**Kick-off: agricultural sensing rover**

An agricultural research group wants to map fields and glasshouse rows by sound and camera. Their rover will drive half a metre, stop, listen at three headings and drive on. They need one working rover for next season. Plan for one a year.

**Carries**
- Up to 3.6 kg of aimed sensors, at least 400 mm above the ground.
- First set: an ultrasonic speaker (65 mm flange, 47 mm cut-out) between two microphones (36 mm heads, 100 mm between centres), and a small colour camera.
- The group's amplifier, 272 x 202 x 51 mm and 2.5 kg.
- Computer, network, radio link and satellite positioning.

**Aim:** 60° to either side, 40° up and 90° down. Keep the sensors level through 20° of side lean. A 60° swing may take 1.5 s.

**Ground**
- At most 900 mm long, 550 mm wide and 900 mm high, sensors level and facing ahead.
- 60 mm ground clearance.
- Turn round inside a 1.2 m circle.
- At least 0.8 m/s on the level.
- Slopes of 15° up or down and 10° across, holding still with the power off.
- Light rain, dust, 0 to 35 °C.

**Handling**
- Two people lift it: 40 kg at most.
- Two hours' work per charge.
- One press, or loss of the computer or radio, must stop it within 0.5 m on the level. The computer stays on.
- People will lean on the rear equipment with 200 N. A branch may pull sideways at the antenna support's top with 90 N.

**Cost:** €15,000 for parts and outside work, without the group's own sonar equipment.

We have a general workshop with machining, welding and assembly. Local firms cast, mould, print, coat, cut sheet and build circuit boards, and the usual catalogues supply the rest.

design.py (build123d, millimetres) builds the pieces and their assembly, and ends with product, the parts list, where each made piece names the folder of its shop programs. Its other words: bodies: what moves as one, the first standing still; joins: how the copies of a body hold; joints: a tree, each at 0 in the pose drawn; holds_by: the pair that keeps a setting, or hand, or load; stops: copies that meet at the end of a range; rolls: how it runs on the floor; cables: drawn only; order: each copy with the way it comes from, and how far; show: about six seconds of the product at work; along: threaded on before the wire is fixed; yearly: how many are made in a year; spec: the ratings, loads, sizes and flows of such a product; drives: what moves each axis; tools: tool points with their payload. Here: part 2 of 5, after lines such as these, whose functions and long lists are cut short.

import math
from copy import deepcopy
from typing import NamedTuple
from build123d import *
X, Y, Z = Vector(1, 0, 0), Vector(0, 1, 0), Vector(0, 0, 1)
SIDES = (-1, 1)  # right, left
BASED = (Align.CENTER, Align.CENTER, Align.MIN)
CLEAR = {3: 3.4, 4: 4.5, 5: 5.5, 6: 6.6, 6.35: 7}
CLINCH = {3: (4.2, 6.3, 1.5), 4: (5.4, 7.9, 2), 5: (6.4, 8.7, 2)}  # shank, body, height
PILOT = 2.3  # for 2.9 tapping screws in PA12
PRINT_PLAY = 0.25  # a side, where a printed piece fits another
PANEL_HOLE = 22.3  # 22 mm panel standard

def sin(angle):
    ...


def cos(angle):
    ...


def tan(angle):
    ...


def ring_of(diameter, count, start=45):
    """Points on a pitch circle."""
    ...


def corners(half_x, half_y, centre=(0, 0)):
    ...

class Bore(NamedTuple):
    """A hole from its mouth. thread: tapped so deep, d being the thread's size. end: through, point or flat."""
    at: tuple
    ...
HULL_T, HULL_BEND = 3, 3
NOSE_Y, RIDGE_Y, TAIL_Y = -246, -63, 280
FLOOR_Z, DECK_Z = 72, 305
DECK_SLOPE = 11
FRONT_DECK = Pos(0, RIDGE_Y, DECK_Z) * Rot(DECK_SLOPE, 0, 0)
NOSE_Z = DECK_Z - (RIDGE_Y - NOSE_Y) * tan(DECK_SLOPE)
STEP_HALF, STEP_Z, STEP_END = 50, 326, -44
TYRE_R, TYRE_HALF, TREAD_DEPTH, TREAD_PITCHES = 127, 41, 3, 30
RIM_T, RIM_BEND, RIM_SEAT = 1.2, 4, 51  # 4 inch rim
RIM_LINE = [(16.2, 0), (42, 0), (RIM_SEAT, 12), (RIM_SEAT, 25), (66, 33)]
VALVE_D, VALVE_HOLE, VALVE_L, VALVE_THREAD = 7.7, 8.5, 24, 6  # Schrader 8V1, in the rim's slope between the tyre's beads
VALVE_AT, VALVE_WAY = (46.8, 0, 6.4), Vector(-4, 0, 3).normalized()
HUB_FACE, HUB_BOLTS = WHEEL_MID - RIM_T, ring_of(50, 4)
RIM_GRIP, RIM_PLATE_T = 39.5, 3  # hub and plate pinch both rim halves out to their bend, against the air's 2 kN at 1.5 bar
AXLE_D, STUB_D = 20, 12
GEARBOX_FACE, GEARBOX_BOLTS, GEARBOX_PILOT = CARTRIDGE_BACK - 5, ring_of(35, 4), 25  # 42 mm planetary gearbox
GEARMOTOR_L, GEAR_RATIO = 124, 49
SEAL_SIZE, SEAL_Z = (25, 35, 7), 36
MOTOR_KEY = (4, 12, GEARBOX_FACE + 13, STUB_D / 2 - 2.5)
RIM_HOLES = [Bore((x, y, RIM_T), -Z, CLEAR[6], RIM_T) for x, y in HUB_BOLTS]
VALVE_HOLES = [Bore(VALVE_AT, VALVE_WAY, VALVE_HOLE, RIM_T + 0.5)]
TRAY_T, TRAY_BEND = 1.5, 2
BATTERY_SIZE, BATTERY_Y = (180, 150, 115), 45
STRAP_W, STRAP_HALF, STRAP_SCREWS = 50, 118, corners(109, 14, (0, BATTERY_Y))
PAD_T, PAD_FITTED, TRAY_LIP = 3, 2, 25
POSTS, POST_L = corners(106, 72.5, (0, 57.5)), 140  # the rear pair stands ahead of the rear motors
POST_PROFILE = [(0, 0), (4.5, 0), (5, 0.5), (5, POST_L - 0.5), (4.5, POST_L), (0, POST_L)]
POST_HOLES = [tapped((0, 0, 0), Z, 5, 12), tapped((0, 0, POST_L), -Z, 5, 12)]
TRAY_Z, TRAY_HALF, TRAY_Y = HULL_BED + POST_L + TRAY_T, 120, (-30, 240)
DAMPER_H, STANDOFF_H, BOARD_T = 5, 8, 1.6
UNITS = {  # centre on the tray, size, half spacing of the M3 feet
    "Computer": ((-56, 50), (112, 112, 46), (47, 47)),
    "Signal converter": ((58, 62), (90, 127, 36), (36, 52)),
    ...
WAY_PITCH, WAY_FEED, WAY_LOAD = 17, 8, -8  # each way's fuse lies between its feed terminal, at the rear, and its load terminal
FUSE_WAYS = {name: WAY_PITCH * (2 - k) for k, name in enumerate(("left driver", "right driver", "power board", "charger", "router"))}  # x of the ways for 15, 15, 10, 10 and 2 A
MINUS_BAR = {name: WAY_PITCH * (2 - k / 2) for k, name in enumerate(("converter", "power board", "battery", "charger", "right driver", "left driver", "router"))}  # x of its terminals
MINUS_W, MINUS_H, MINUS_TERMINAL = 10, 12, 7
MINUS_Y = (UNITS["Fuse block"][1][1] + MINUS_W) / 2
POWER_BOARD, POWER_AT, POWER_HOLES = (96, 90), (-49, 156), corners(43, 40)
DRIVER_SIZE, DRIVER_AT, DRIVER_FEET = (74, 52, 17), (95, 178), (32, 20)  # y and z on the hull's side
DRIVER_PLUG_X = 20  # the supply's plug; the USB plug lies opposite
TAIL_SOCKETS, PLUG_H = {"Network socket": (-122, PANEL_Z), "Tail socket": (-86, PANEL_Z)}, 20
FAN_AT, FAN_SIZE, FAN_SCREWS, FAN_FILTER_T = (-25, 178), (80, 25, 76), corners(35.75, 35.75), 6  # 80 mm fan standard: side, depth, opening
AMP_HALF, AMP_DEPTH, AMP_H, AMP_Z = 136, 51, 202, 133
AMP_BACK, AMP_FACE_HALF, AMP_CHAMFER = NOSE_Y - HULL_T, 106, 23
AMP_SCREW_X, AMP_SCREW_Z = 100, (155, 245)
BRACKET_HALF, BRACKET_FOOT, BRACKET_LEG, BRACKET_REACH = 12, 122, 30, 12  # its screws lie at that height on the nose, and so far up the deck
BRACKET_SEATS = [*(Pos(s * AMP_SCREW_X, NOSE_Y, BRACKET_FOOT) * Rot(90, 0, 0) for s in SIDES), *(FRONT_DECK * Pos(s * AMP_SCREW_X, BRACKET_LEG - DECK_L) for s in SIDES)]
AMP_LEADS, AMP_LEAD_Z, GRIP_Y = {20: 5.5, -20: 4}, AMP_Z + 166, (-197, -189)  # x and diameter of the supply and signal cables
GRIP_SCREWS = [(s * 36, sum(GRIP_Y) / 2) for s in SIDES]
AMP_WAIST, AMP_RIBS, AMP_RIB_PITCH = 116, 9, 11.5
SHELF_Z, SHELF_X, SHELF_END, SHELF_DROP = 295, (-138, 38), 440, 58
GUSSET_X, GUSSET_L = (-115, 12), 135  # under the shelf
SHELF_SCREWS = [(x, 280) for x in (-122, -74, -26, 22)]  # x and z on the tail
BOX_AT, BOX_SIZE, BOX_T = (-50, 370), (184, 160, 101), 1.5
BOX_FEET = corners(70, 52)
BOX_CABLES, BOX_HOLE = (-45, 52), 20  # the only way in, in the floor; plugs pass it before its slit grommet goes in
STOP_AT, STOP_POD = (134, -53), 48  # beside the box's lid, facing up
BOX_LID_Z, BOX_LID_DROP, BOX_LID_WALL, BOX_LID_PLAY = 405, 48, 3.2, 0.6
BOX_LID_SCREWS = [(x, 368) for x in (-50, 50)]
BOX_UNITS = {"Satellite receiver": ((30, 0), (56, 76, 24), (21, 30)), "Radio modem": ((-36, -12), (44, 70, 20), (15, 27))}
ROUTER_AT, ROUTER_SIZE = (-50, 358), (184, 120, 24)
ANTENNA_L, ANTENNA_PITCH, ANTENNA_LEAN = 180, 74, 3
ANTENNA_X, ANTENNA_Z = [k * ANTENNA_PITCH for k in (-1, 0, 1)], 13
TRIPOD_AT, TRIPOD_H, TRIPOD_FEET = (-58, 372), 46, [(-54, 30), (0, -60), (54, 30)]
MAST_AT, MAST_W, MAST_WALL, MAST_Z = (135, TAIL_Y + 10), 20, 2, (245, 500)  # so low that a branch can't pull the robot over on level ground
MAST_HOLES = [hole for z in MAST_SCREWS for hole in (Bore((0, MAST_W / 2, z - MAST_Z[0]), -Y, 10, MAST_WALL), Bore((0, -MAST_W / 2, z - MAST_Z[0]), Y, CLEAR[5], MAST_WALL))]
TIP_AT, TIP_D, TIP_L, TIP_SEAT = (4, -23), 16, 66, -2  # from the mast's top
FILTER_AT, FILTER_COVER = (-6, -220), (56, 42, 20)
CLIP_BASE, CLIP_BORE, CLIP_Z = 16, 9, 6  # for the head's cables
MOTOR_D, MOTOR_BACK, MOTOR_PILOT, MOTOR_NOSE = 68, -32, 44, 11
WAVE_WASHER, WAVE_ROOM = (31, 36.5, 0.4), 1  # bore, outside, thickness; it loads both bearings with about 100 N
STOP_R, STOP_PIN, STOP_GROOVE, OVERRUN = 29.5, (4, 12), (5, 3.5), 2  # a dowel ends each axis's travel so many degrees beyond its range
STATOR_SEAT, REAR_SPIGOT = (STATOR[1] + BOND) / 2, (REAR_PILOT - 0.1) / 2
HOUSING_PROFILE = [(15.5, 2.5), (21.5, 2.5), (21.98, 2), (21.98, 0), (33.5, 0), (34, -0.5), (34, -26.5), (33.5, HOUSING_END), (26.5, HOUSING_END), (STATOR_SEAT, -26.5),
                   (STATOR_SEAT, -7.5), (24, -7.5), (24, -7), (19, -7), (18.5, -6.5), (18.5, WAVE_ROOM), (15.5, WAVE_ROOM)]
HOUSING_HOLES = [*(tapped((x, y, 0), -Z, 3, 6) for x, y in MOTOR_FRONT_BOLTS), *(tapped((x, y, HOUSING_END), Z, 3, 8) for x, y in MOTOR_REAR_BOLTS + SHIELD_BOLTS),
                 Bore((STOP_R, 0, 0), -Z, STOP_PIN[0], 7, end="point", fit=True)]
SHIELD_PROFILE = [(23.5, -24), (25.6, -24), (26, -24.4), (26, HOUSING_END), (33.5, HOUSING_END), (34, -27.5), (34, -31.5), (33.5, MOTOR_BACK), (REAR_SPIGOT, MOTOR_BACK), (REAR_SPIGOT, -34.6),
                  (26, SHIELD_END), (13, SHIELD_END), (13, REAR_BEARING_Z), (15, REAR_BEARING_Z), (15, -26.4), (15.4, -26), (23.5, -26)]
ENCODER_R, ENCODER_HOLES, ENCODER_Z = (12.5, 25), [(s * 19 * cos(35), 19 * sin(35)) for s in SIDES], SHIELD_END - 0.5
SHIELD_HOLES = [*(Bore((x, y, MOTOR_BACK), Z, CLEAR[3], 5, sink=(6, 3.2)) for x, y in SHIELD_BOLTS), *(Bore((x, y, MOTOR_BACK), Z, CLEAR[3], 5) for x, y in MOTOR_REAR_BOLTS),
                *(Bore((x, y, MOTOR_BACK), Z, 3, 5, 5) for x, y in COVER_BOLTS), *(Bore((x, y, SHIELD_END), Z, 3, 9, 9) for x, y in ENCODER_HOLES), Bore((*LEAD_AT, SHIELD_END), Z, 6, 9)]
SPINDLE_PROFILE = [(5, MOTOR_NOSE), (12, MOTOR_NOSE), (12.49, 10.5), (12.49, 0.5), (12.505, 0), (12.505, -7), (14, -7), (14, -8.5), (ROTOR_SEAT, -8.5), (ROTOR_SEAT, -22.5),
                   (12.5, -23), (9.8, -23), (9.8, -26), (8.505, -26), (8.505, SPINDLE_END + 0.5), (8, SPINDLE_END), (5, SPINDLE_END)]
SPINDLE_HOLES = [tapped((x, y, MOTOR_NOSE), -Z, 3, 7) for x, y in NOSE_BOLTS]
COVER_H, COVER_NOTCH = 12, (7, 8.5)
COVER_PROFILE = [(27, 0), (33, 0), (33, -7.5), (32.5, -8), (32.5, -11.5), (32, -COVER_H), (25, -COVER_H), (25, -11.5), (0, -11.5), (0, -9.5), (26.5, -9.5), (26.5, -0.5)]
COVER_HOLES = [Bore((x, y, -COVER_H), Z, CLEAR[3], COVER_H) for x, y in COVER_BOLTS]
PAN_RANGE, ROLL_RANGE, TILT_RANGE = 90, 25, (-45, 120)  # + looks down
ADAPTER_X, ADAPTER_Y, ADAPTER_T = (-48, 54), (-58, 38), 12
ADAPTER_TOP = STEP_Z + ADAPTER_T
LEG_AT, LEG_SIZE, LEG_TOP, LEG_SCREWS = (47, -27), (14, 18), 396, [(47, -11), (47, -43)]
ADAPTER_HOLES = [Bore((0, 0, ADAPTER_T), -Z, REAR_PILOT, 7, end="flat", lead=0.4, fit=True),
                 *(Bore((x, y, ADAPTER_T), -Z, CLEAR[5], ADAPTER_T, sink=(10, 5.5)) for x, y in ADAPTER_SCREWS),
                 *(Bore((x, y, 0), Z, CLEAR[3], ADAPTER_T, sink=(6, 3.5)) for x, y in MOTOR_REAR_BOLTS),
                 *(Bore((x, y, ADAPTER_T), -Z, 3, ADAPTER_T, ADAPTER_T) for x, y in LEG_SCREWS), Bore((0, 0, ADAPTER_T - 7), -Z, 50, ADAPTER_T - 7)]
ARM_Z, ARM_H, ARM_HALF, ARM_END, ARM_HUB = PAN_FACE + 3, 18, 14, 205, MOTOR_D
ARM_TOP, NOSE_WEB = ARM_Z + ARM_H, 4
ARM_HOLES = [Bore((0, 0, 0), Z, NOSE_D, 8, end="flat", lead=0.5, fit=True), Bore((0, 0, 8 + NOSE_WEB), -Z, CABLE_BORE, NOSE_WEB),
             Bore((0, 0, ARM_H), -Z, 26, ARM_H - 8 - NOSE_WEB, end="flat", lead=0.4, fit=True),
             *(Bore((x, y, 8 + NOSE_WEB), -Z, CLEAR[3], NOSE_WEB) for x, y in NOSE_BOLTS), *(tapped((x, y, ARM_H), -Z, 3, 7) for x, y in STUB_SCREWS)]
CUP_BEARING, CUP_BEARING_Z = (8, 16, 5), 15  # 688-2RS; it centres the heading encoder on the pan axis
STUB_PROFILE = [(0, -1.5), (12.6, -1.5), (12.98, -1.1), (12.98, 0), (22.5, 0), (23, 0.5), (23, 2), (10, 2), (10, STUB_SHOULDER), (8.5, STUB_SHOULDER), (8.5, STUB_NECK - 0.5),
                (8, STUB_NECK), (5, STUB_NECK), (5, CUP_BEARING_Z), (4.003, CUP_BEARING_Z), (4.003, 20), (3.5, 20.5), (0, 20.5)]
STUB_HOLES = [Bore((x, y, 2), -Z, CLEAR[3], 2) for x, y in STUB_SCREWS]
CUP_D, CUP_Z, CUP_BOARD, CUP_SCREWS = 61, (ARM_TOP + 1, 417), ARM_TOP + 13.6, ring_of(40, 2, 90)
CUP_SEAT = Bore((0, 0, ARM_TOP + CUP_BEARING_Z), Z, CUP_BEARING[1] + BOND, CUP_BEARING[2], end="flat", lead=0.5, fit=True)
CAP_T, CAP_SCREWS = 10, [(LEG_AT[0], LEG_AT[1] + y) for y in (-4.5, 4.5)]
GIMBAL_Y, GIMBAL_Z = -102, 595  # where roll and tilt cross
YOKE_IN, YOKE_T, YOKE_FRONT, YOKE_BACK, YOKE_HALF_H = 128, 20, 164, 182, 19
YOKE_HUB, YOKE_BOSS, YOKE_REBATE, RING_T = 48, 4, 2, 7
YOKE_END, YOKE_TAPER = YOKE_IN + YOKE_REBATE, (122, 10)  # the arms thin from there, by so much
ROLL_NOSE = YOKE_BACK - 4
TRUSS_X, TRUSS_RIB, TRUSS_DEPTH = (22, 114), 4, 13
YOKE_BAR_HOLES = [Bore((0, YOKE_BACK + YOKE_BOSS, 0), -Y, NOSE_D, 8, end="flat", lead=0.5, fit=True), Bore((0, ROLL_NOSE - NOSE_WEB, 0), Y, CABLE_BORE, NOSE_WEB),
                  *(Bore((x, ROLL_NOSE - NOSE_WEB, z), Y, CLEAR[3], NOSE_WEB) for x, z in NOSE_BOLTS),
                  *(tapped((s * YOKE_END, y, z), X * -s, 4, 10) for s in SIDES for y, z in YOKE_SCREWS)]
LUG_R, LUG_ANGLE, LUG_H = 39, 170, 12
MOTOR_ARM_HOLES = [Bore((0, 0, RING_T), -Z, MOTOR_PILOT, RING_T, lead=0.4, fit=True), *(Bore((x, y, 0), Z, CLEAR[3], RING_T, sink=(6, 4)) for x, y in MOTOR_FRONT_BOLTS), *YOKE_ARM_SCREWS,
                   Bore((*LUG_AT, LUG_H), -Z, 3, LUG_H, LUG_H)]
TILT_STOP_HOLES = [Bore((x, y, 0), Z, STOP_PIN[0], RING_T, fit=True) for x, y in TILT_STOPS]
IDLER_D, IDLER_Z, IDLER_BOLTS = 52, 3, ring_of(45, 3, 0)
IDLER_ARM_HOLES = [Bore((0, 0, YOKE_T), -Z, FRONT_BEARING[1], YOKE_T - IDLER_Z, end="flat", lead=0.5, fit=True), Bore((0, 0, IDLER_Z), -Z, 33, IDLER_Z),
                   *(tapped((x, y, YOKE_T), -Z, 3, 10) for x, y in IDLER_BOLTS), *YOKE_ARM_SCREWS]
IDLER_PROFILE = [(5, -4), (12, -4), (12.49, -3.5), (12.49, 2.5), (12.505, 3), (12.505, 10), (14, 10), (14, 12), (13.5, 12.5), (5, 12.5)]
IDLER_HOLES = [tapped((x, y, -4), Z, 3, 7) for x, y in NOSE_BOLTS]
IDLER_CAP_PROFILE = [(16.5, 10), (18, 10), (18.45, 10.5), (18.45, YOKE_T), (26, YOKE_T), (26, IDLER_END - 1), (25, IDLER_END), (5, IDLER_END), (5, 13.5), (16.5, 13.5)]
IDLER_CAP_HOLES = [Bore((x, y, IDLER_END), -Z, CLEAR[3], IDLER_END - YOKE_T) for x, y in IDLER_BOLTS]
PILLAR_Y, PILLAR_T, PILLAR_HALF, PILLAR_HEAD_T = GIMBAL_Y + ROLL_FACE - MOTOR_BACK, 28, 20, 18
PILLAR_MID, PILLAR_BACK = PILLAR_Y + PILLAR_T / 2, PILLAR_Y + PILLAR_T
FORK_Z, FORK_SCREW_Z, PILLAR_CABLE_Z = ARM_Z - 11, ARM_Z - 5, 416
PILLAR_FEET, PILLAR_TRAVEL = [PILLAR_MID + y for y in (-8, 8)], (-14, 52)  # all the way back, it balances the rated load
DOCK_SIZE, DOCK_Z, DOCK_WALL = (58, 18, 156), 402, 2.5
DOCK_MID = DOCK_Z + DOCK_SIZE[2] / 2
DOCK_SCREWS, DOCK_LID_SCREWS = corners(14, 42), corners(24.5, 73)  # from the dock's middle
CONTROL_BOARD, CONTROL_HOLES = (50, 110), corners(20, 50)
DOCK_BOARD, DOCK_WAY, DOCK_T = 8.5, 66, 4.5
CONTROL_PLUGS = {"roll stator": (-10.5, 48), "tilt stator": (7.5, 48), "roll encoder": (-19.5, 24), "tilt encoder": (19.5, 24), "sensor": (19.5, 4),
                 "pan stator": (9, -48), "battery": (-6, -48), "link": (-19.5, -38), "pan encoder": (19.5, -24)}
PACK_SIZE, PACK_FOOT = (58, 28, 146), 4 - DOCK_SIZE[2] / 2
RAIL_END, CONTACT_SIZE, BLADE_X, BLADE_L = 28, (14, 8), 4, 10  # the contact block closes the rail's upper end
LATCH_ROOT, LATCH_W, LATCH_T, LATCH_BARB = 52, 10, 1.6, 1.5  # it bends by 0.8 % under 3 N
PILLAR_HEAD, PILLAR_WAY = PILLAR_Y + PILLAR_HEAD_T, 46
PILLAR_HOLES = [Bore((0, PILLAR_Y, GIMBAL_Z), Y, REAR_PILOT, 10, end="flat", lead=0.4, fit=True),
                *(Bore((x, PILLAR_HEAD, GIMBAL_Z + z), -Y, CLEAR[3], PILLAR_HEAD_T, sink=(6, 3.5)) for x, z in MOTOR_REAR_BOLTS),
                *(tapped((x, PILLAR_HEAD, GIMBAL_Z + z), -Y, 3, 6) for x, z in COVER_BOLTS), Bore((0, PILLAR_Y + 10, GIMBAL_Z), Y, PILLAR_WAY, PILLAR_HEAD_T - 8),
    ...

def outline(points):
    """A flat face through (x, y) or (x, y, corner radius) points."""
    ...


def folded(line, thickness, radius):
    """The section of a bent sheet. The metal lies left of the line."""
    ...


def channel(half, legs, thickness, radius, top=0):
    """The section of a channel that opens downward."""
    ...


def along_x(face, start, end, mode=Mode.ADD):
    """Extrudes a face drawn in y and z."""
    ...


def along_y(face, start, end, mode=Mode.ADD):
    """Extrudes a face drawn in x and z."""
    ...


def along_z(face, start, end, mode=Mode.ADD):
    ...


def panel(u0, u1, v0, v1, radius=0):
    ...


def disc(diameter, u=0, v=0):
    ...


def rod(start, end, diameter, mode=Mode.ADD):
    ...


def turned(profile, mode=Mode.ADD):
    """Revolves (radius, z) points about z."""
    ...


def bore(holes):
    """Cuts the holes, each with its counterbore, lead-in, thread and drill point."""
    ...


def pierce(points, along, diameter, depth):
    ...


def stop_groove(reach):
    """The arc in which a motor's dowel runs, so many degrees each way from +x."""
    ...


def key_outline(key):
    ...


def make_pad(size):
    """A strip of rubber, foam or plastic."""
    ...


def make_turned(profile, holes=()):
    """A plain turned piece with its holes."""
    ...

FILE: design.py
def make_rim_half(holes=RIM_HOLES + VALVE_HOLES):
    """Two halves, back to back, make a split rim; the valve comes through the outer one."""
    with BuildPart() as rim:
        revolve(Plane.XZ * folded(RIM_LINE, RIM_T, RIM_BEND), Axis.Z)
        bore(holes)
    return rim.part


def make_inner_rim_half():
    return make_rim_half(RIM_HOLES)


def make_rim_plate():
    """Let the air out before its screws come out."""
    with BuildPart() as plate:
        along_z(disc(2 * RIM_GRIP), 0, RIM_PLATE_T)
        along_z(disc(2 * RIM_LINE[0][0]), 0, RIM_PLATE_T, Mode.SUBTRACT)
        pierce([(x, y, 0) for x, y in HUB_BOLTS], Z, CLEAR[6], RIM_PLATE_T)
    return plate.part


def make_tyre():
    """A turf tyre with its tube: five rows of stepped blocks."""
    crown, bead = TYRE_R - TREAD_DEPTH, RIM_SEAT - 1.1
    wall = [(44, 1), (bead, 8.9), (bead, RIM_LINE[3][1] - 0.6, RIM_BEND), RIM_LINE[4], (84, TYRE_HALF + 1.5, 36), (104, 37), (115, 31), (crown - 3.5, 23.7), (crown, 8.3)]
    tread = [(99, 34), (99, TYRE_HALF - 1.5), (TYRE_R - 6.5, TYRE_HALF - 1.5, 24), (TYRE_R, 8.3)]
    room = [(45.5, 0.5), (bead + 4, 12), (bead + 9, 22), (84, 34), (100, 31), (113, 20), (117, 5)]

    def both(half):
        return [*half, *((r, -z, *rest) for r, z, *rest in half[::-1])]
    rows = [(6, -7.3, 7.3, 24), (0, 9.3, 22.7, 23.5), (0, -22.7, -9.3, 23.5), (6, 24.7, 44, 19.5), (6, -44, -24.7, 19.5)]  # phase, from, to, length
    with BuildPart() as band:
        turned(both(tread))
    blocks = []
    for phase, start, end, length in rows:
        middle, half, jog = (start + end) / 2 if end - start < 15 else math.copysign(28, start), length / 2, 1.5
        plan = outline([(-half + jog, start), (half + jog, start), (half + jog, middle - 1), (half - jog, middle + 1), (half - jog, end), (-half - jog, end), (-half - jog, middle + 1), (-half + jog, middle - 1)])
        block = (band.part & Solid.extrude(Plane.YZ.offset(90) * plan, X * 50)).solid()
        blocks += [deepcopy(block).rotate(Axis.Z, phase + 360 * k / TREAD_PITCHES) for k in range(TREAD_PITCHES)]
    with BuildPart() as tyre:
        turned(both(wall))
        turned(both(room), Mode.SUBTRACT)
        add(blocks)
        pierce([VALVE_AT], -VALVE_WAY, 4, 5)
    return tyre.part


def make_valve():
    """The tube's stem; its foot lies between tube and rim, under z = 0."""
    return make_turned([(2, -1), (5, -1), (5, 0), (VALVE_D / 2, 0), (VALVE_D / 2, VALVE_L), (2, VALVE_L)])


def make_valve_cap():
    return make_turned([(VALVE_D / 2, 0), (4.8, 0), (4.8, VALVE_THREAD + 2, 1), (0, VALVE_THREAD + 2), (0, VALVE_THREAD), (VALVE_D / 2, VALVE_THREAD)])


def make_gearmotor():
    """Planetary gearbox, motor, brake and encoder; its face is at z = 0."""
    with BuildPart() as motor:
        turned([(8.1, -6.05), (8.1, -2.95), (STUB_D / 2 + 0.1, -2.95), (STUB_D / 2 + 0.1, 2), (GEARBOX_PILOT / 2 - 0.02, 2), (GEARBOX_PILOT / 2 - 0.02, 0), (21, 0), (21, -36), (22.5, -36), (22.5, -96, 2),
                (20, -96), (20, -110, 1), (16, -110), (16, -GEARMOTOR_L, 2), (0, -GEARMOTOR_L), (0, -6.05)])
        along_z(panel(-6, 6, 12, 22), 2 - GEARMOTOR_L, 13 - GEARMOTOR_L)  # keyed eight-way plug
        pierce([(x, y, 0) for x, y in GEARBOX_BOLTS], -Z, 4, 8)
    return motor.part


def make_gearmotor_shaft():
    tip = GEARBOX_FACE + 20
    with BuildPart() as shaft:
        turned([(0, GEARBOX_FACE - 6), (8, GEARBOX_FACE - 6), (8, GEARBOX_FACE - 3), (STUB_D / 2 - 0.01, GEARBOX_FACE - 3), (STUB_D / 2 - 0.01, tip - 0.5), (STUB_D / 2 - 0.5, tip), (0, tip)])
        along_x(key_outline(MOTOR_KEY), MOTOR_KEY[3], STUB_D, Mode.SUBTRACT)
    return shaft.part


def make_key(key):
    with BuildPart() as piece:
        along_x(key_outline((key[0], key[1], 0, 0)), 0, key[0])
    return piece.part


def make_circlip(bore_d, outside, thickness, gap):
    with BuildPart() as clip:
        along_z(disc(outside), 0, thickness)
        along_z(disc(bore_d), 0, thickness, Mode.SUBTRACT)
        along_z(panel(0, outside, -gap / 2, gap / 2), 0, thickness, Mode.SUBTRACT)
    return clip.part


def make_lip_seal():
    lip, outside, width = SEAL_SIZE[0] / 2, SEAL_SIZE[1] / 2, SEAL_SIZE[2]
    return make_turned([(outside, 0), (outside, width), (lip + 1, width), (lip, 2.5), (lip + 1, 1), (lip + 2, 1), (lip + 2, width - 2), (outside - 1.5, width - 2), (outside - 1.5, 0)])


# ======== Inside the hull
def make_battery_tray():
    half_x, half_y = BATTERY_SIZE[0] / 2, BATTERY_SIZE[1] / 2 + PAD_FITTED + TRAY_T
    with BuildPart() as tray:
        along_x(folded([(-half_y, TRAY_LIP), (-half_y, 0), (half_y, 0), (half_y, TRAY_LIP)], TRAY_T, TRAY_BEND), -half_x, half_x)
        along_z(panel(-STRAP_HALF, STRAP_HALF, -STRAP_W / 2, STRAP_W / 2, 4), 0, TRAY_T)
        along_z(panel(20 - half_x, half_x - 20, 25 - half_y, half_y - 25, 8), 0, TRAY_T, Mode.SUBTRACT)
        pierce([(x, y - BATTERY_Y, 0) for x, y in STRAP_SCREWS], Z, CLEAR[5], TRAY_T)
    return tray.part


def make_battery_strap():
    leg, top = BATTERY_SIZE[0] / 2 + 1 + TRAY_T, BATTERY_SIZE[2] + PAD_FITTED + TRAY_T
    with BuildPart() as strap:
        along_y(folded([(STRAP_HALF, TRAY_T), (leg, TRAY_T), (leg, top), (-leg, top), (-leg, TRAY_T), (-STRAP_HALF, TRAY_T)], TRAY_T, TRAY_BEND), -STRAP_W / 2, STRAP_W / 2)
        pierce([(x, y - BATTERY_Y, 0) for x, y in STRAP_SCREWS], Z, CLINCH[5][0], TRAY_T)
    return strap.part


def make_battery_pad():
    return make_pad((BATTERY_SIZE[0] - 20, STRAP_W - 4, PAD_T))


def make_lip_pad():
    return make_pad((BATTERY_SIZE[0] - 20, TRAY_LIP - 7, PAD_T))


def make_battery():
    length, width, height = BATTERY_SIZE
    with BuildPart() as battery:
        along_z(panel(-length / 2, length / 2, -width / 2, width / 2, 6), 0, height)
        for x in (-60, 60):  # minus, plus
            along_z(panel(x - 9, x + 9, width / 2 - 24, width / 2 - 4, 2), height, height + 12)
    return battery.part


def make_tray_post():
    return make_turned(POST_PROFILE, POST_HOLES)


def make_equipment_tray():
    with BuildPart() as tray:
        along_y(channel(TRAY_HALF, 16, TRAY_T, TRAY_BEND), *TRAY_Y)
        pierce([(x, y, 0) for x, y in POSTS], -Z, CLEAR[5], TRAY_T)
        pierce([(x, y, 0) for centre, _, feet in UNITS.values() for x, y in corners(*feet, centre)], -Z, CLEAR[3], TRAY_T)
        pierce([(POWER_AT[0] + x, POWER_AT[1] + y, 0) for x, y in POWER_HOLES], -Z, CLINCH[3][0], TRAY_T)
        for centre, half_x, half_y in ((UNITS["Computer"][0], 35, 35), (UNITS["Signal converter"][0], 26, 42), (POWER_AT, 32, 30)):  # the fan's air rises through them
            along_z(Pos(*centre) * panel(-half_x, half_x, -half_y, half_y, 8), -TRAY_T, 0, Mode.SUBTRACT)
    return tray.part


SOCKETS = {  # x and y of each plug or terminal on a unit's top
    "Computer": [(17 * (k - 2.5), y) for y in (44, -44) for k in range(6)],
    "Signal converter": [(-25, 52), (25, 52), (-25, -52), (0, -52), (25, -52)],
    "Computer converter": [(0, 18), (0, -18)], "Amplifier converter": [(0, 18), (8, -18), (-8, -18)],  # the input, then the outputs
    "Contactor": [(14, 8), (0, 8), (-14, 8), (7, -9), (-7, -9)],  # the input; the output's terminals for both drivers and the precharge; the coil
    "Main fuse": [(12, 0), (-12, 0)],  # output, input
    "Fuse block": [(x, y) for y in (WAY_FEED, WAY_LOAD) for x in FUSE_WAYS.values()],
    "Motor driver": [],
    "Satellite receiver": [(0, 28), (0, -28)], "Radio modem": [(0, 25), (0, -25)]}
SOCKET_H = 6


def make_unit(name):
    """A cased unit with four M3 feet, cooling ribs and its plugs on top."""
    size, feet = (DRIVER_SIZE, DRIVER_FEET) if name == "Motor driver" else {**UNITS, **BOX_UNITS}[name][1:]
    with BuildPart() as unit:
        along_z(panel(-size[0] / 2, size[0] / 2, -size[1] / 2, size[1] / 2, min(size) / 5), 0, size[2])
        chamfer(unit.edges().group_by(Axis.Z)[-1], 1.5)
        if size[1] > 50:
            ribs = int(size[0] / 7) - 1
            with Locations((0, 0, size[2])), GridLocations(7, 0, ribs, 1):
                Box(3, size[1] - 36, 4, mode=Mode.SUBTRACT)
        for x, y in SOCKETS[name]:
            along_z(Pos(x, y) * outline([(-6, -5), (6, -5), (6, 3), (4, 5), (-6, 5)]), size[2] - 2, size[2] + SOCKET_H)
        pierce([(x, y, 0) for x, y in corners(*feet)], Z, 3, 8)
    return unit.part


def make_fuse_block():
    """Five separate ways, and behind them the minus bar, whose terminals are all joined and have no fuse."""
    top = UNITS["Fuse block"][1][2]
    with BuildPart() as block:
        add(make_unit("Fuse block"))
        along_z(Pos(0, MINUS_Y) * panel(min(MINUS_BAR.values()) - MINUS_W / 2, max(MINUS_BAR.values()) + MINUS_W / 2, -MINUS_W / 2, MINUS_W / 2), top - MINUS_H, top)
        with Locations([(x, MINUS_Y, top) for x in MINUS_BAR.values()]):
            Cylinder(MINUS_TERMINAL / 2, SOCKET_H, align=BASED)
    return block.part


def make_motor_driver():
    """Supply and USB plugs on its upper edge, a motor's plug at each end."""
    half_x, half_y = DRIVER_SIZE[0] / 2, DRIVER_SIZE[1] / 2
    with BuildPart() as driver:
        add(make_unit("Motor driver"))
        for s in SIDES:
            along_z(Pos(s * DRIVER_PLUG_X, half_y) * panel(-6, 6, -1, SOCKET_H), 3, 14)
            along_z(Pos(s * half_x, 12) * panel(-SOCKET_H, SOCKET_H, -5, 5), 3, 14)
    return driver.part


def make_board(size, holes):
    with BuildPart() as board:
        along_z(panel(-size[0] / 2, size[0] / 2, -size[1] / 2, size[1] / 2, 2), 0, BOARD_T)
        pierce([(x, y, 0) for x, y in holes], Z, 3.2, BOARD_T)
    return board.part


def make_power_board():
    return make_board(POWER_BOARD, POWER_HOLES)


def make_panel_unit(knob):
    """A 22 mm panel switch or socket; the panel's face is at z = 0."""
    return make_turned([(0, -30), (10, -30), (10, -12), (11, -12), (11, 0), (15, 0), *knob])


def make_stop_button():
    return make_panel_unit([(15, 6), (9, 8), (9, 14), (20, 14), (20, 24, 7), (0, 26)])


def make_isolator():
    with BuildPart() as switch:
        add(make_panel_unit([(15, 8), (0, 8)]))
        along_z(panel(-4, 4, -17, 17, 3), 8, 24)
    return switch.part


def make_charging_socket():
    return make_panel_unit([(15, 3), (11, 3), (11, 12, 2), (0, 12)])


def make_panel_socket():
    """With its plug locked in."""
    return make_panel_unit([(15, 3), (11, 3), (11, 14), (8, PLUG_H), (0, PLUG_H)])


def fan_frame(depth):
    half = FAN_SIZE[0] / 2
    along_z(panel(-half, half, -half, half, 4), 0, depth)
    along_z(disc(FAN_SIZE[2]), 0, depth, Mode.SUBTRACT)
    pierce([(x, y, 0) for x, y in FAN_SCREWS], Z, CLEAR[4], depth)


def make_fan():
    depth, reach = FAN_SIZE[1], FAN_SIZE[2] / 2
    with BuildPart() as fan:
        fan_frame(depth)
        along_z(disc(34), 2, depth)
        with Locations((0, 0, depth - 3)), PolarLocations(reach / 2 + 1, 4, 45):
            Box(reach, 4, 3, align=BASED)
        with Locations((0, 0, depth / 2 - 1)), PolarLocations(25.5, 7):
            Box(20, 20, 1.2, rotation=(40, 0, 0))
    return fan.part


def make_fan_filter():
    """A foam mat behind a finger guard."""
    with BuildPart() as guard:
        fan_frame(FAN_FILTER_T)
        with Locations((0, 0, FAN_FILTER_T - 2)), GridLocations(0, 8, 1, 9):
            Box(FAN_SIZE[2] + 2, 2, 2, align=BASED)
        pierce([(x, y, 0) for x, y in FAN_SCREWS], Z, CLEAR[4], FAN_FILTER_T)
    return guard.part


# ======== Amplifier, rear box, router and mast
def amplifier_plan(grow=0.0):
    """The amplifier seen from above; its back is at y = 0."""
    half, face, depth = AMP_HALF + grow, AMP_FACE_HALF + grow / 3, AMP_DEPTH + grow
    return outline([(half, grow, 2), (-half, grow, 2), (-half, AMP_CHAMFER - depth, 4), (-face, -depth, 4), (face, -depth, 4), (half, AMP_CHAMFER - depth, 4)])


def make_amplifier():
    """A four-channel car amplifier on end, its ribbed heat sink to the front."""
    with BuildPart() as amplifier:
        along_z(amplifier_plan(), 0, AMP_H)
        along_z(amplifier_plan(3) - amplifier_plan(-3), AMP_WAIST - 2, AMP_WAIST + 2, Mode.SUBTRACT)
        groove = (amplifier_plan(3) - amplifier_plan(-5)) & panel(-AMP_FACE_HALF - 16, AMP_FACE_HALF + 16, -AMP_DEPTH - 5, -20)
        for k in range(AMP_RIBS):
            along_z(groove, AMP_WAIST - 16 - k * AMP_RIB_PITCH, AMP_WAIST - 10 - k * AMP_RIB_PITCH, Mode.SUBTRACT)
        along_y(panel(-26, 26, AMP_WAIST + 5, AMP_WAIST + 9, 2), -AMP_DEPTH, 1.5 - AMP_DEPTH, Mode.SUBTRACT)  # pilot light's window
        for x, z in corners(92, 78, (0, 86)):  # the cover's screws, each in its recess
            along_y(disc(7, x, z) - disc(5.5, x, z), -AMP_DEPTH, 1.5 - AMP_DEPTH, Mode.SUBTRACT)
            along_y(Pos(x, z) * outline(ring_of(2.9, 6)), -AMP_DEPTH, 1.5 - AMP_DEPTH, Mode.SUBTRACT)
        for x in (-105, -20, 20):  # speaker, signal and supply terminals
            along_y(panel(x - 12, x + 12, 158, 174, 2), 0, 4)
        pierce([(s * AMP_SCREW_X, 0, z - AMP_Z) for s in SIDES for z in AMP_SCREW_Z], -Y, 5, 10)
    return amplifier.part

def make_amplifier_bracket():
    """Screwed to the amplifier on the bench; it then hooks over the nose, and is screwed down from outside."""
    leg = BRACKET_LEG + BRACKET_REACH
    with BuildPart() as bracket:
        along_x(folded([(NOSE_Y, BRACKET_FOOT - 8), (NOSE_Y, NOSE_Z), (NOSE_Y + leg * cos(DECK_SLOPE), NOSE_Z + leg * sin(DECK_SLOPE))], HULL_T, HULL_BEND), -BRACKET_HALF, BRACKET_HALF)
        pierce([(0, NOSE_Y, z) for z in (BRACKET_FOOT, *AMP_SCREW_Z)], -Y, CLEAR[5], HULL_T)
        pierce([BRACKET_SEATS[-1].position - X * AMP_SCREW_X], Plane(FRONT_DECK).z_dir, CLEAR[5], HULL_T)
    return bracket.part


def make_amplifier_cap():
    with BuildPart() as cap:
        along_z(amplifier_plan(2.1), -16, 2)
        fillet(cap.edges().group_by(Axis.Z)[-1], 1.5)
        along_z(amplifier_plan(2 * PRINT_PLAY), -16, 0, Mode.SUBTRACT)
    return cap.part


def make_cord_grip():
    """Closes the step to fingers, 48 behind the amplifier's plugs, lets air out, and holds their cables, which snap in from below."""
    half, top, foot = STEP_HALF - HULL_T - PRINT_PLAY, STEP_Z - HULL_T, DECK_Z - (RIDGE_Y - GRIP_Y[1]) * tan(DECK_SLOPE) + PRINT_PLAY
    with BuildPart() as grip:
        along_y(outline([(-half, foot), (half, foot), (half, top, HULL_BEND + 0.5), (-half, top, HULL_BEND + 0.5)]), *GRIP_Y)
        for x, d in AMP_LEADS.items():
            along_y(disc(d, x, AMP_LEAD_Z), *GRIP_Y, Mode.SUBTRACT)
            along_y(outline([(x - d / 2 - 1, foot), (x + d / 2 + 1, foot), (x + 0.4 * d, AMP_LEAD_Z), (x - 0.4 * d, AMP_LEAD_Z)]), *GRIP_Y, Mode.SUBTRACT)
        for x in (-29, -9, 0, 9, 29):
            along_y(panel(x - 3, x + 3, foot + 5, top - 5, 2), *GRIP_Y, Mode.SUBTRACT)
        pierce([(x, y, top) for x, y in GRIP_SCREWS], -Z, PILOT, 9)
    return grip.part


def make_filter_cover():
    length, width, height = FILTER_COVER
    with BuildPart() as cover:
        along_z(panel(-length / 2, length / 2, -width / 2, width / 2, 2.5), 0, height)
        fillet(cover.edges().group_by(Axis.Z)[-1], 1.5)
        along_z(panel(3 - length / 2, length / 2 - 3, 3 - width / 2, width / 2 - 3, 1), 0, height - 2, Mode.SUBTRACT)
        along_x(panel(-5, 5, -3, 11, 2), -length, length, Mode.SUBTRACT)  # the speaker's leads pass in and out
    return cover.part


def make_speaker_filter():
    """The capacitor that keeps bass from the tweeter, on its terminal strip."""
    with BuildPart() as unit:
        along_z(panel(-20, 20, -14, 14, 1), 0, 2)
        along_x(disc(12, 0, 7.5), -11, 11)
        for s in SIDES:
            along_z(Pos(s * 16, 0) * panel(-4, 4, -6, 6), 2, 11)
    return unit.part


def make_tail_shelf():
    with BuildPart() as shelf:
        along_x(folded([(SHELF_END, SHELF_Z), (TAIL_Y, SHELF_Z), (TAIL_Y, SHELF_Z - SHELF_DROP)], HULL_T, HULL_BEND), *SHELF_X)
        pierce([(x, TAIL_Y, z) for x, z in SHELF_SCREWS], Y, CLEAR[5], HULL_T)
        pierce([(BOX_AT[0] + x, BOX_AT[1] + y, SHELF_Z) for x, y in BOX_FEET], -Z, CLINCH[4][0], HULL_T)
        pierce([(BOX_AT[0] + BOX_CABLES[0], BOX_AT[1] + BOX_CABLES[1], SHELF_Z)], -Z, BOX_HOLE + 6, HULL_T)
        along_z(Pos(BOX_AT[0], BOX_AT[1] - 6) * panel(-58, 58, -40, 41, 8), SHELF_Z - HULL_T, SHELF_Z, Mode.SUBTRACT)  # clears the screws under the box
    return shelf.part


def make_shelf_gusset():
    """Drawn flat from the shelf's inside corner."""
    relief = HULL_BEND + 0.5
    with BuildPart() as gusset:
        along_z(outline([(relief, 0), (GUSSET_L, 0), (GUSSET_L, -6), (6, HULL_T - SHELF_DROP), (0, HULL_T - SHELF_DROP), (0, -relief)]), 0, HULL_T)
    return gusset.part


def make_rear_box():
    """Floor, front and back in one bent strip."""
    half_x, half_y, height = BOX_SIZE[0] / 2 - BOX_T, BOX_SIZE[1] / 2, BOX_SIZE[2]
    with BuildPart() as box:
        along_x(folded([(-half_y, height), (-half_y, 0), (half_y, 0), (half_y, height)], BOX_T, BOX_T), -half_x, half_x)
        pierce([(x, y, 0) for x, y in BOX_FEET], Z, CLEAR[4], BOX_T)
        pierce([(x, y, 0) for centre, _, feet in BOX_UNITS.values() for x, y in corners(*feet, centre)], Z, CLEAR[3], BOX_T)
        pierce([(*BOX_CABLES, 0)], Z, BOX_HOLE, BOX_T)
        pierce([(x, half_y, z - SHELF_Z) for x, z in BOX_LID_SCREWS], -Y, CLINCH[4][0], BOX_T)
    return box.part


def make_rear_box_end():
    half = BOX_SIZE[1] / 2
    with BuildPart() as end:
        along_z(outline([(-half, 0, 2 * BOX_T), (half, 0, 2 * BOX_T), (half, BOX_SIZE[2]), (-half, BOX_SIZE[2])]), 0, BOX_T)
    return end.part


def make_rear_box_lid():
    """Its top is at z = 0."""
    half_x, half_y, rim = BOX_SIZE[0] / 2 + BOX_LID_PLAY, BOX_SIZE[1] / 2 + BOX_LID_PLAY, SHELF_Z + BOX_SIZE[2] - BOX_LID_Z
    (x, y), pod = STOP_AT, STOP_POD / 2
    with BuildPart() as lid:
        along_z(panel(-half_x - BOX_LID_WALL, half_x + BOX_LID_WALL, -half_y - BOX_LID_WALL, half_y + BOX_LID_WALL, 7), -BOX_LID_DROP, 0)
        fillet(lid.edges().group_by(Axis.Z)[-1], 6)
        chamfer(lid.edges().group_by(Axis.Z)[0], 1)
        along_z(outline([(half_x - 4, y - pod), (x + pod, y - pod, pod), (x + pod, y + pod, pod), (half_x - 4, y + pod)]), 1 - BOX_LID_DROP, 0)  # the stop button's pod, open below
        along_z(panel(half_x + BOX_LID_WALL, x + pod - 3, y - pod + 3, y + pod - 3, pod - 3), -BOX_LID_DROP, -HULL_T, Mode.SUBTRACT)
        pierce([(x, y, 0)], -Z, PANEL_HOLE, HULL_T)
        along_z(panel(-half_x, half_x, -half_y, half_y - BOX_LID_PLAY), -BOX_LID_DROP, rim, Mode.SUBTRACT)
        along_z(panel(3 - half_x, half_x - 3, 3 - half_y, half_y - 3, 4), rim, -3, Mode.SUBTRACT)
        pierce([(x, half_y + BOX_LID_WALL, z - BOX_LID_Z) for x, z in BOX_LID_SCREWS], -Y, CLEAR[4], BOX_LID_WALL + 1)
    return lid.part


def make_router():
    """A dual-band router, its sockets toward the front of the robot."""
    half_x, half_y, height = ROUTER_SIZE[0] / 2, ROUTER_SIZE[1] / 2, ROUTER_SIZE[2]
    with BuildPart() as router:
        with BuildSketch():
            RectangleRounded(2 * half_x, 2 * half_y, 14)
        with BuildSketch(Plane.XY.offset(height)):
            with Locations((0, -2)):
                RectangleRounded(2 * half_x - 22, 2 * half_y - 8, 14)
        loft()
        fillet(router.edges().group_by(Axis.Z)[-1], 3)
        for x in (-60, -45, -30, -15, 16):  # network sockets
            along_y(panel(x - 6, x + 6, 8, 18), -half_y - 1, 12 - half_y, Mode.SUBTRACT)
        for x in (40, 56):  # reset and supply
            along_y(disc(7, x, ANTENNA_Z), -half_y - 1, 10 - half_y, Mode.SUBTRACT)
        pierce([(x, -half_y - 1, ANTENNA_Z) for x in ANTENNA_X], Y, 8, 14)
        along_z(panel(62, 76, -26, -6, 3), height - 6, height + 32)  # USB stick
    return router.part


def make_antenna():
    """Its knuckle's stub points to +y."""
    with BuildPart() as antenna:
        turned([(0, -8), (6.5, -8, 3), (6.5, 45), (5.5, 70), (3, ANTENNA_L, 2.5), (0, ANTENNA_L)])
        lean = Vector(0, cos(ANTENNA_LEAN), sin(ANTENNA_LEAN))
        rod((0, 0, 0), lean * 26, 8)
    return antenna.part


def make_tripod():
    """A table tripod with its ball head."""
    with BuildPart() as tripod:
        along_z(disc(20), TRIPOD_H - 8, TRIPOD_H + 18)
        along_z(disc(12), TRIPOD_H + 18, TRIPOD_H + 26)
        along_z(disc(26), TRIPOD_H + 26, TRIPOD_H + 30)
        for x, y in TRIPOD_FEET:
            rod((x / 12, y / 12, TRIPOD_H - 2), (x, y, 4), 5)
            along_z(disc(10, x, y), 0, 7)
    return tripod.part


def make_link_antenna():
    """The modem's cased antenna on the tripod."""
    with BuildPart() as antenna:
        along_z(panel(-11, 11, -13, 13, 4), 0, 18)
        along_z(panel(-16, 2, -4, 14, 3), 10, 38)
        fillet(antenna.edges().group_by(Axis.Z)[-1], 2)
    return antenna.part


def make_mast():
    half, length = MAST_W / 2, MAST_Z[1] - MAST_Z[0]
    with BuildPart() as mast:
        along_z(panel(-half, half, -half, half), 0, length)
        along_z(panel(MAST_WALL - half, half - MAST_WALL, MAST_WALL - half, half - MAST_WALL), 0, length, Mode.SUBTRACT)
        bore(MAST_HOLES)
    return mast.part


def make_mast_head():
    """Caps the mast and holds the antenna in front of it; the mast's top is at z = 0."""
    half = MAST_W / 2 + PRINT_PLAY
    with BuildPart() as head:
        along_z(panel(-half - 2, half + 2, -half - 2, half + 2, 2), -36, 2)
        along_z(disc(TIP_D + 6, *TIP_AT), -52, TIP_SEAT + 14)
        along_z(panel(TIP_AT[0] - 8, TIP_AT[0] + 4, TIP_AT[1], -half), -36, 0)
        along_z(panel(-half, half, -half, half), -52, 0, Mode.SUBTRACT)
        along_z(disc(TIP_D + 2 * PRINT_PLAY, *TIP_AT), TIP_SEAT, TIP_SEAT + 14, Mode.SUBTRACT)
        along_z(disc(10, *TIP_AT), -52, TIP_SEAT, Mode.SUBTRACT)
    return head.part


def make_mast_antenna():
    return make_turned([(0, 0), (TIP_D / 2, 0), (TIP_D / 2, TIP_L - 14), (TIP_D / 2 + 0.6, TIP_L - 13), (TIP_D / 2 + 0.6, TIP_L, 3), (0, TIP_L)])


def make_cable_clip():
    """The cables snap in from above and lie along x."""
    half = CLIP_BASE / 2
    with BuildPart() as clip:
        along_z(panel(-half, half, -half, half, 2), 0, CLIP_Z - CLIP_BORE / 2)
        along_x(disc(CLIP_BORE + 2.6, 0, CLIP_Z) - disc(CLIP_BORE, 0, CLIP_Z) - panel(-2.5, 2.5, CLIP_Z, 3 * CLIP_Z), -5, 5)
    return clip.part


# ======== Gimbal motor
def make_motor_housing():
    return make_turned(HOUSING_PROFILE, HOUSING_HOLES)


def make_end_shield():
    return make_turned(SHIELD_PROFILE, SHIELD_HOLES)


def make_motor_spindle():
    return make_turned(SPINDLE_PROFILE, SPINDLE_HOLES)


def make_wave_washer():
    bore_d, outside, thickness = WAVE_WASHER
    crest = WAVE_ROOM + 0.25 - thickness
    with BuildPart() as washer:
        along_y(folded([(-19, crest), (-11, -0.25), (0, crest), (11, -0.25), (19, crest)], thickness, 15), -outside, outside)
        along_z(disc(outside) - disc(bore_d), -1, WAVE_ROOM + 1, Mode.INTERSECT)
    return washer.part


def make_motor_cover():
    width, depth = COVER_NOTCH
    with BuildPart() as cover:
        turned(COVER_PROFILE)
        along_z(panel(-width / 2, width / 2, -MOTOR_D / 2, -20), -depth, 0, Mode.SUBTRACT)  # cable way
        bore(COVER_HOLES)
    return cover.part


def make_encoder_board():
    """Two thirds of a ring round the spindle's magnet."""
    with BuildPart() as board:
        along_z(disc(2 * ENCODER_R[1]), 0, BOARD_T)
        along_z(disc(2 * ENCODER_R[0]), 0, BOARD_T, Mode.SUBTRACT)
        along_z(panel(-30, 30, -30, -7), 0, BOARD_T, Mode.SUBTRACT)
        pierce([(x, y, 0) for x, y in ENCODER_HOLES], Z, 3.2, BOARD_T)
    return board.part


# ======== Pan
def make_gimbal_adapter():
    with BuildPart() as adapter:
        along_z(panel(*ADAPTER_X, *ADAPTER_Y, 12), 0, ADAPTER_T)
        bore(ADAPTER_HOLES)
    return adapter.part


def make_pan_arm():
    """The post slides along it to balance the pan axis."""
    slot = [foot + travel + s * 2 for s, foot, travel in zip(SIDES, PILLAR_FEET, PILLAR_TRAVEL)]
    with BuildPart() as arm:
        along_z(disc(ARM_HUB), 0, ARM_H)
        along_z(panel(-ARM_HALF, ARM_HALF, 0, ARM_END, 6), 0, ARM_H)
        fillet([edge for edge in arm.edges().filter_by(Axis.Z) if 20 < edge.center().Y < 40], 10)
        along_z(stop_groove(PAN_RANGE), 0, STOP_GROOVE[1], Mode.SUBTRACT)
        along_z(panel(-5, 5, 0, 96, 5), 8 + NOSE_WEB, ARM_H, Mode.SUBTRACT)  # cable way
        along_z(panel(-9, 9, 40, 96, 6), 0, 8, Mode.SUBTRACT)  # lightening pocket
        along_z(panel(-2.25, 2.25, *slot, 2.25), 0, ARM_H, Mode.SUBTRACT)
        along_z(panel(-4.75, 4.75, slot[0] - 2.5, slot[1] + 2.5, 4.75), 0, 6, Mode.SUBTRACT)
        bore(ARM_HOLES)
    return arm.part


def make_magnet_stub():
    return make_turned(STUB_PROFILE, STUB_HOLES)


def make_encoder_cup():
    """Rides on the magnet stub's bearing, and holds the heading encoder."""
    roof, seat = CUP_Z[1] - 3, ARM_TOP + CUP_BEARING_Z
    with BuildPart() as cup:
        along_z(disc(CUP_D), *CUP_Z)
        along_z(disc(CUP_D - 4), CUP_Z[0], roof, Mode.SUBTRACT)
        for x, y in ENCODER_HOLES:
            along_z(disc(7.5, x, y), CUP_BOARD, roof)
        for x, y in CUP_SCREWS:
            along_z(disc(7.5, x, y), CUP_BOARD + 3, roof)
        along_z(disc(CUP_BEARING[1] + 5), seat, roof)
        bore([CUP_SEAT, Bore((0, 0, seat), Z, CUP_BEARING[1] - 3, roof - seat, end="flat")])
        pierce([(x, y, CUP_BOARD) for x, y in ENCODER_HOLES], Z, PILOT, 10)
        pierce([(x, y, CUP_Z[1]) for x, y in CUP_SCREWS], -Z, PILOT, 8)
        pierce([(0, -CUP_D / 2, CUP_BOARD - 3)], Y, 3.4, 4)
        along_y(panel(-1.3, 1.3, CUP_Z[0], CUP_BOARD - 3), -CUP_D / 2, 4 - CUP_D / 2, Mode.SUBTRACT)  # the lead snaps in from below
    return cup.part


def make_encoder_cap():
    """The cup's torque arm; its wide holes let it settle on the leg without pulling at the bearing."""
    x, y = LEG_AT
    half_x, half_y, top = LEG_SIZE[0] / 2, LEG_SIZE[1] / 2, CUP_Z[1] + CAP_T
    with BuildPart() as cap:
        along_z(disc(CUP_D + 1), CUP_Z[1], top)
        along_z(outline([(0, 0), (0, y - 3), (20, y - half_y), (x + half_x, y - half_y, 2), (x + half_x, y + half_y, 2), (25, 0)]), CUP_Z[1], top)
        along_z(panel(20, x + half_x, y - half_y, y + half_y, 2), LEG_TOP, CUP_Z[1])
        along_z(disc(CUP_D + 6), LEG_TOP, CUP_Z[1], Mode.SUBTRACT)
        bore([*(Bore((u, v, top), -Z, 3.2, CAP_T, sink=(6.4, CAP_T - 3)) for u, v in CUP_SCREWS),
              *(Bore((u, v, top), -Z, 3.8, top - LEG_TOP, sink=(6.8, top - LEG_TOP - 3)) for u, v in CAP_SCREWS)])
    return cap.part


def make_encoder_leg():
    x, y = LEG_AT
    half_x, half_y = LEG_SIZE[0] / 2, LEG_SIZE[1] / 2
    with BuildPart() as leg:
        along_z(panel(x - half_x, x + half_x, y - half_y, y + half_y, 2), ADAPTER_TOP, LEG_TOP)
        along_z(panel(x - half_x, x + half_x, LEG_SCREWS[1][1] - 5, LEG_SCREWS[0][1] + 5, 3), ADAPTER_TOP, ADAPTER_TOP + 4)
        pierce([(u, v, LEG_TOP) for u, v in CAP_SCREWS], -Z, PILOT, 9)
        pierce([(u, v, ADAPTER_TOP) for u, v in LEG_SCREWS], Z, CLEAR[3], 4)
    return leg.part


def make_roll_post():
    """Its fork straddles the pan arm, and its head carries the roll motor."""
    neck = GIMBAL_Z - MOTOR_D / 2 - 6
    with BuildPart() as post:
        along_y(panel(-PILLAR_HALF, PILLAR_HALF, FORK_Z, GIMBAL_Z, 2), PILLAR_Y, PILLAR_BACK)
        along_y(disc(MOTOR_D, 0, GIMBAL_Z), PILLAR_Y, PILLAR_BACK)
        fillet([edge for edge in post.edges().filter_by(Axis.Y) if neck < edge.center().Z < GIMBAL_Z - 10], 15)
        along_y(panel(-MOTOR_D, MOTOR_D, neck, GIMBAL_Z + MOTOR_D), PILLAR_HEAD, PILLAR_BACK, Mode.SUBTRACT)
        along_y(disc(2 * REAR_SPIGOT, 0, GIMBAL_Z), PILLAR_HEAD, PILLAR_HEAD + 2)  # locates the cover
        along_y(panel(-ARM_HALF - 0.05, ARM_HALF + 0.05, FORK_Z, ARM_TOP), PILLAR_Y, PILLAR_BACK, Mode.SUBTRACT)
        for s in SIDES:  # corner reliefs
            along_y(disc(7, s * (ARM_HALF - 2.4), ARM_TOP - 2.4), PILLAR_Y, PILLAR_BACK, Mode.SUBTRACT)
        for k in range(4):
            along_y(panel(-16, 16, 432 + 31 * k, 459 + 31 * k, 4), PILLAR_Y, PILLAR_Y + 10, Mode.SUBTRACT)
        along_y(panel(-8, 8, PILLAR_CABLE_Z - 8, neck + 11, 8), PILLAR_BACK - 14, PILLAR_BACK, Mode.SUBTRACT)  # cable way
        bore(PILLAR_HOLES)
    return post.part


DOCK = Location(Plane((0, PILLAR_BACK, DOCK_MID), x_dir=-X, z_dir=Y))  # x across, y up, z to the rear


def make_controller_case():
    half_x, depth, half_y = DOCK_SIZE[0] / 2, DOCK_SIZE[1], DOCK_SIZE[2] / 2
    with BuildPart() as case:
        along_z(panel(-half_x, half_x, -half_y, half_y, 5), 0, depth)
        along_z(panel(DOCK_WALL - half_x, half_x - DOCK_WALL, DOCK_WALL - half_y, half_y - DOCK_WALL, 3), DOCK_WALL, depth, Mode.SUBTRACT)
        for points, height in ((CONTROL_HOLES, DOCK_BOARD), (DOCK_LID_SCREWS, depth)):
            for x, y in points:
                along_z(disc(7, x, y), DOCK_WALL, height)
            pierce([(x, y, height) for x, y in points], -Z, PILOT, min(height, 9))
        pierce([(x, y, 0) for x, y in DOCK_SCREWS], Z, CLEAR[3], DOCK_WALL)
        for s in SIDES:  # cable ways
            along_z(Pos(0, s * DOCK_WAY) * panel(-7, 7, -7, 7, 3), 0, DOCK_WALL, Mode.SUBTRACT)
    return case.part


def pack_rail(play):
    """The dovetail that the gimbal's battery slides down."""
    return outline([(-12 - play, 0), (12 + play, 0), (15 + play, 4 + play), (-15 - play, 4 + play)])


def make_battery_dock():
    """The pack slides down on to the shelf, and a tongue snaps over its top; press the tongue to lift it out."""
    half_x, half_y, tongue = DOCK_SIZE[0] / 2, DOCK_SIZE[2] / 2, LATCH_W / 2
    catch, socket = PACK_FOOT + PACK_SIZE[2] + 0.4, CONTACT_SIZE[0] / 2 + PRINT_PLAY
    with BuildPart() as dock:
        along_z(panel(-half_x, half_x, -half_y, half_y, 5), -DOCK_T, 0)
        along_y(pack_rail(0), PACK_FOOT, RAIL_END)
        along_z(panel(-18, 18, -half_y, PACK_FOOT, 1), 0, 22)
        bore([Bore((x, y, 0), -Z, 3.2, DOCK_T, sink=(6, 2.6)) for x, y in DOCK_LID_SCREWS])
        along_z(panel(-socket, socket, RAIL_END - CONTACT_SIZE[1], RAIL_END + PRINT_PLAY), -DOCK_T, 5, Mode.SUBTRACT)
        along_z(panel(-tongue - 1, tongue + 1, LATCH_ROOT, half_y), -DOCK_T, 0, Mode.SUBTRACT)
        along_x(outline([(LATCH_ROOT, -LATCH_T - 1), (LATCH_ROOT + 2, -LATCH_T), (half_y, -LATCH_T), (half_y, 0), (catch + 1, LATCH_BARB), (catch, LATCH_BARB), (catch, 0), (LATCH_ROOT, 0)]), -tongue, tongue)
    return dock.part


def blades(start, mode):
    for s in SIDES:
        along_z(Pos(s * BLADE_X, start) * panel(-0.4, 0.4, 0, BLADE_L), 0.8, 3.4, mode)


def make_pack_contact():
    """Two blades for the pack's socket."""
    with BuildPart() as contact:
        along_z(panel(-CONTACT_SIZE[0] / 2, CONTACT_SIZE[0] / 2, RAIL_END - CONTACT_SIZE[1], RAIL_END), -DOCK_T, 4)
        blades(RAIL_END, Mode.ADD)
    return contact.part


def make_gimbal_battery():
    half_x, depth, height = PACK_SIZE[0] / 2, PACK_SIZE[1], PACK_SIZE[2]
    with BuildPart() as pack:
        along_y(outline([(-half_x, 0.1, 1), (half_x, 0.1, 1), (half_x, depth, 8), (-half_x, depth, 8)]), 0, height)
        along_y(pack_rail(PRINT_PLAY), 0, RAIL_END - PACK_FOOT + 1, Mode.SUBTRACT)
        blades(RAIL_END - PACK_FOOT + 1, Mode.SUBTRACT)
        for k in range(5):  # grip
            for s in SIDES:
                along_z(Pos(s * half_x, 90 + 8 * k) * panel(-1, 1, -2, 2), 4, 18, Mode.SUBTRACT)
    return pack.part


def make_gimbal_board():
    with BuildPart() as board:
        add(make_board(CONTROL_BOARD, CONTROL_HOLES))
        for name, ways in (("pan stator", 3), ("roll stator", 3), ("tilt stator", 3), ("battery", 4)):  # the pegs of the Nano-Fit sockets
            u, v = CONTROL_PLUGS[name]
            pierce([(u + s * 1.25 * (ways - 1), v + math.copysign(3.59, v), 0) for s in SIDES], Z, 1.7, BOARD_T)
    return board.part


# ======== Yoke
def make_yoke_bar():
    rib, high, boss = TRUSS_RIB / 2, YOKE_HALF_H - 4, YOKE_BACK + YOKE_BOSS
    bay = (TRUSS_X[1] - TRUSS_X[0]) / 3
    with BuildPart() as bar:
        along_y(panel(-YOKE_END, YOKE_END, -YOKE_HALF_H, YOKE_HALF_H), YOKE_FRONT, boss)
        along_y(disc(YOKE_HUB), YOKE_FRONT, boss)
        fillet([edge for edge in bar.edges().filter_by(Axis.Y) if abs(edge.center().X) < YOKE_HUB / 2 - 1], 8)
        along_y(stop_groove(ROLL_RANGE), boss - STOP_GROOVE[1], boss, Mode.SUBTRACT)
        for s in SIDES:
            along_y(panel(s * (MOTOR_D / 2 + 1), s * YOKE_END, -YOKE_HALF_H, YOKE_HALF_H), YOKE_BACK, boss, Mode.SUBTRACT)
            for k in range(3):  # pockets between slanting ribs
                lean = [0 if j in (0, 3) else 7 * (-1) ** j for j in (k, k + 1)]
                start, end = TRUSS_X[0] + k * bay + rib, TRUSS_X[0] + (k + 1) * bay - rib
                along_y(outline([(s * (start - lean[0]), -high, 3.5), (s * (end - lean[1]), -high, 3.5), (s * (end + lean[1]), high, 3.5), (s * (start + lean[0]), high, 3.5)]),
                        YOKE_FRONT, YOKE_FRONT + TRUSS_DEPTH, Mode.SUBTRACT)
        along_y(disc(26), YOKE_FRONT, ROLL_NOSE - NOSE_WEB, Mode.SUBTRACT)
        along_y(panel(4 - YOKE_IN, YOKE_IN - 4, -3.5, 3.5, 3.5), YOKE_FRONT, YOKE_FRONT + 8, Mode.SUBTRACT)  # cable way
        bore(YOKE_BAR_HOLES)
    return bar.part


def yoke_arm(ring):
    """What both arms share: x runs back from the tilt axis, z outward from the inner face."""
    along_z(outline([(0, -15), (YOKE_FRONT - 24, -YOKE_HALF_H), (YOKE_BACK, -YOKE_HALF_H), (YOKE_BACK, YOKE_HALF_H), (YOKE_FRONT - 24, YOKE_HALF_H), (0, 15)]), 0, YOKE_T)
    along_z(disc(ring), 0, YOKE_T)


def yoke_arm_pockets(width):
    along_y(outline([(YOKE_TAPER[0], YOKE_T), (YOKE_BACK, YOKE_T - YOKE_TAPER[1]), (YOKE_BACK, YOKE_T)]), -YOKE_HALF_H, YOKE_HALF_H, Mode.SUBTRACT)
    along_z(panel(YOKE_FRONT - 0.05, YOKE_BACK, -YOKE_HALF_H, YOKE_HALF_H), 0, YOKE_REBATE, Mode.SUBTRACT)
    along_z(panel(48, 116, -4.5, 4.5, 4.5), 0, YOKE_T, Mode.SUBTRACT)  # slot for the cable
    along_z(panel(48, 152, -width / 2, width / 2, 4.5), 0, 11, Mode.SUBTRACT)  # the cable lies in it


def blend(part, reach, radius):
    """Rounds the inside corners where a beam meets its ring."""
    fillet([edge for edge in part.edges().filter_by(Axis.Z) if 5 < edge.center().X < reach and abs(edge.center().Y) > 5], radius)

def make_motor_arm():
    with BuildPart() as arm:
        yoke_arm(MOTOR_D)
        blend(arm, MOTOR_D / 2, 20)
        along_z(panel(-MOTOR_D, 29, -MOTOR_D, MOTOR_D), RING_T, YOKE_T, Mode.SUBTRACT)
        for angle, tip, reach in ((LUG_ANGLE, 4.5, LUG_R + 4.5), (-55, 2, LUG_R + 1)):  # the lug in front and the ridge on top
            along_z(Rot(0, 0, angle) * outline([(MOTOR_D / 2 - 3, -10), (reach, -4.5, tip), (reach, 4.5, tip), (MOTOR_D / 2 - 3, 10)]), 0, LUG_H)
        fillet([edge for edge in arm.edges().filter_by(Axis.Z) if abs(math.hypot(edge.center().X, edge.center().Y) - MOTOR_D / 2) < 0.1 and edge.center().X < 27 and edge.center().Z < RING_T], 3.2)
        along_z(disc(MOTOR_D + 1), RING_T, YOKE_T, Mode.SUBTRACT)
        yoke_arm_pockets(24)
        bore(MOTOR_ARM_HOLES + TILT_STOP_HOLES)
    return arm.part


def make_idler_arm():
    with BuildPart() as arm:
        yoke_arm(IDLER_D)
        blend(arm, IDLER_D / 2, 20)
        yoke_arm_pockets(9)
        bore(IDLER_ARM_HOLES)
    return arm.part


def make_idler_spindle():
    return make_turned(IDLER_PROFILE, IDLER_HOLES)


def make_idler_cap():
    return make_turned(IDLER_CAP_PROFILE, IDLER_CAP_HOLES)
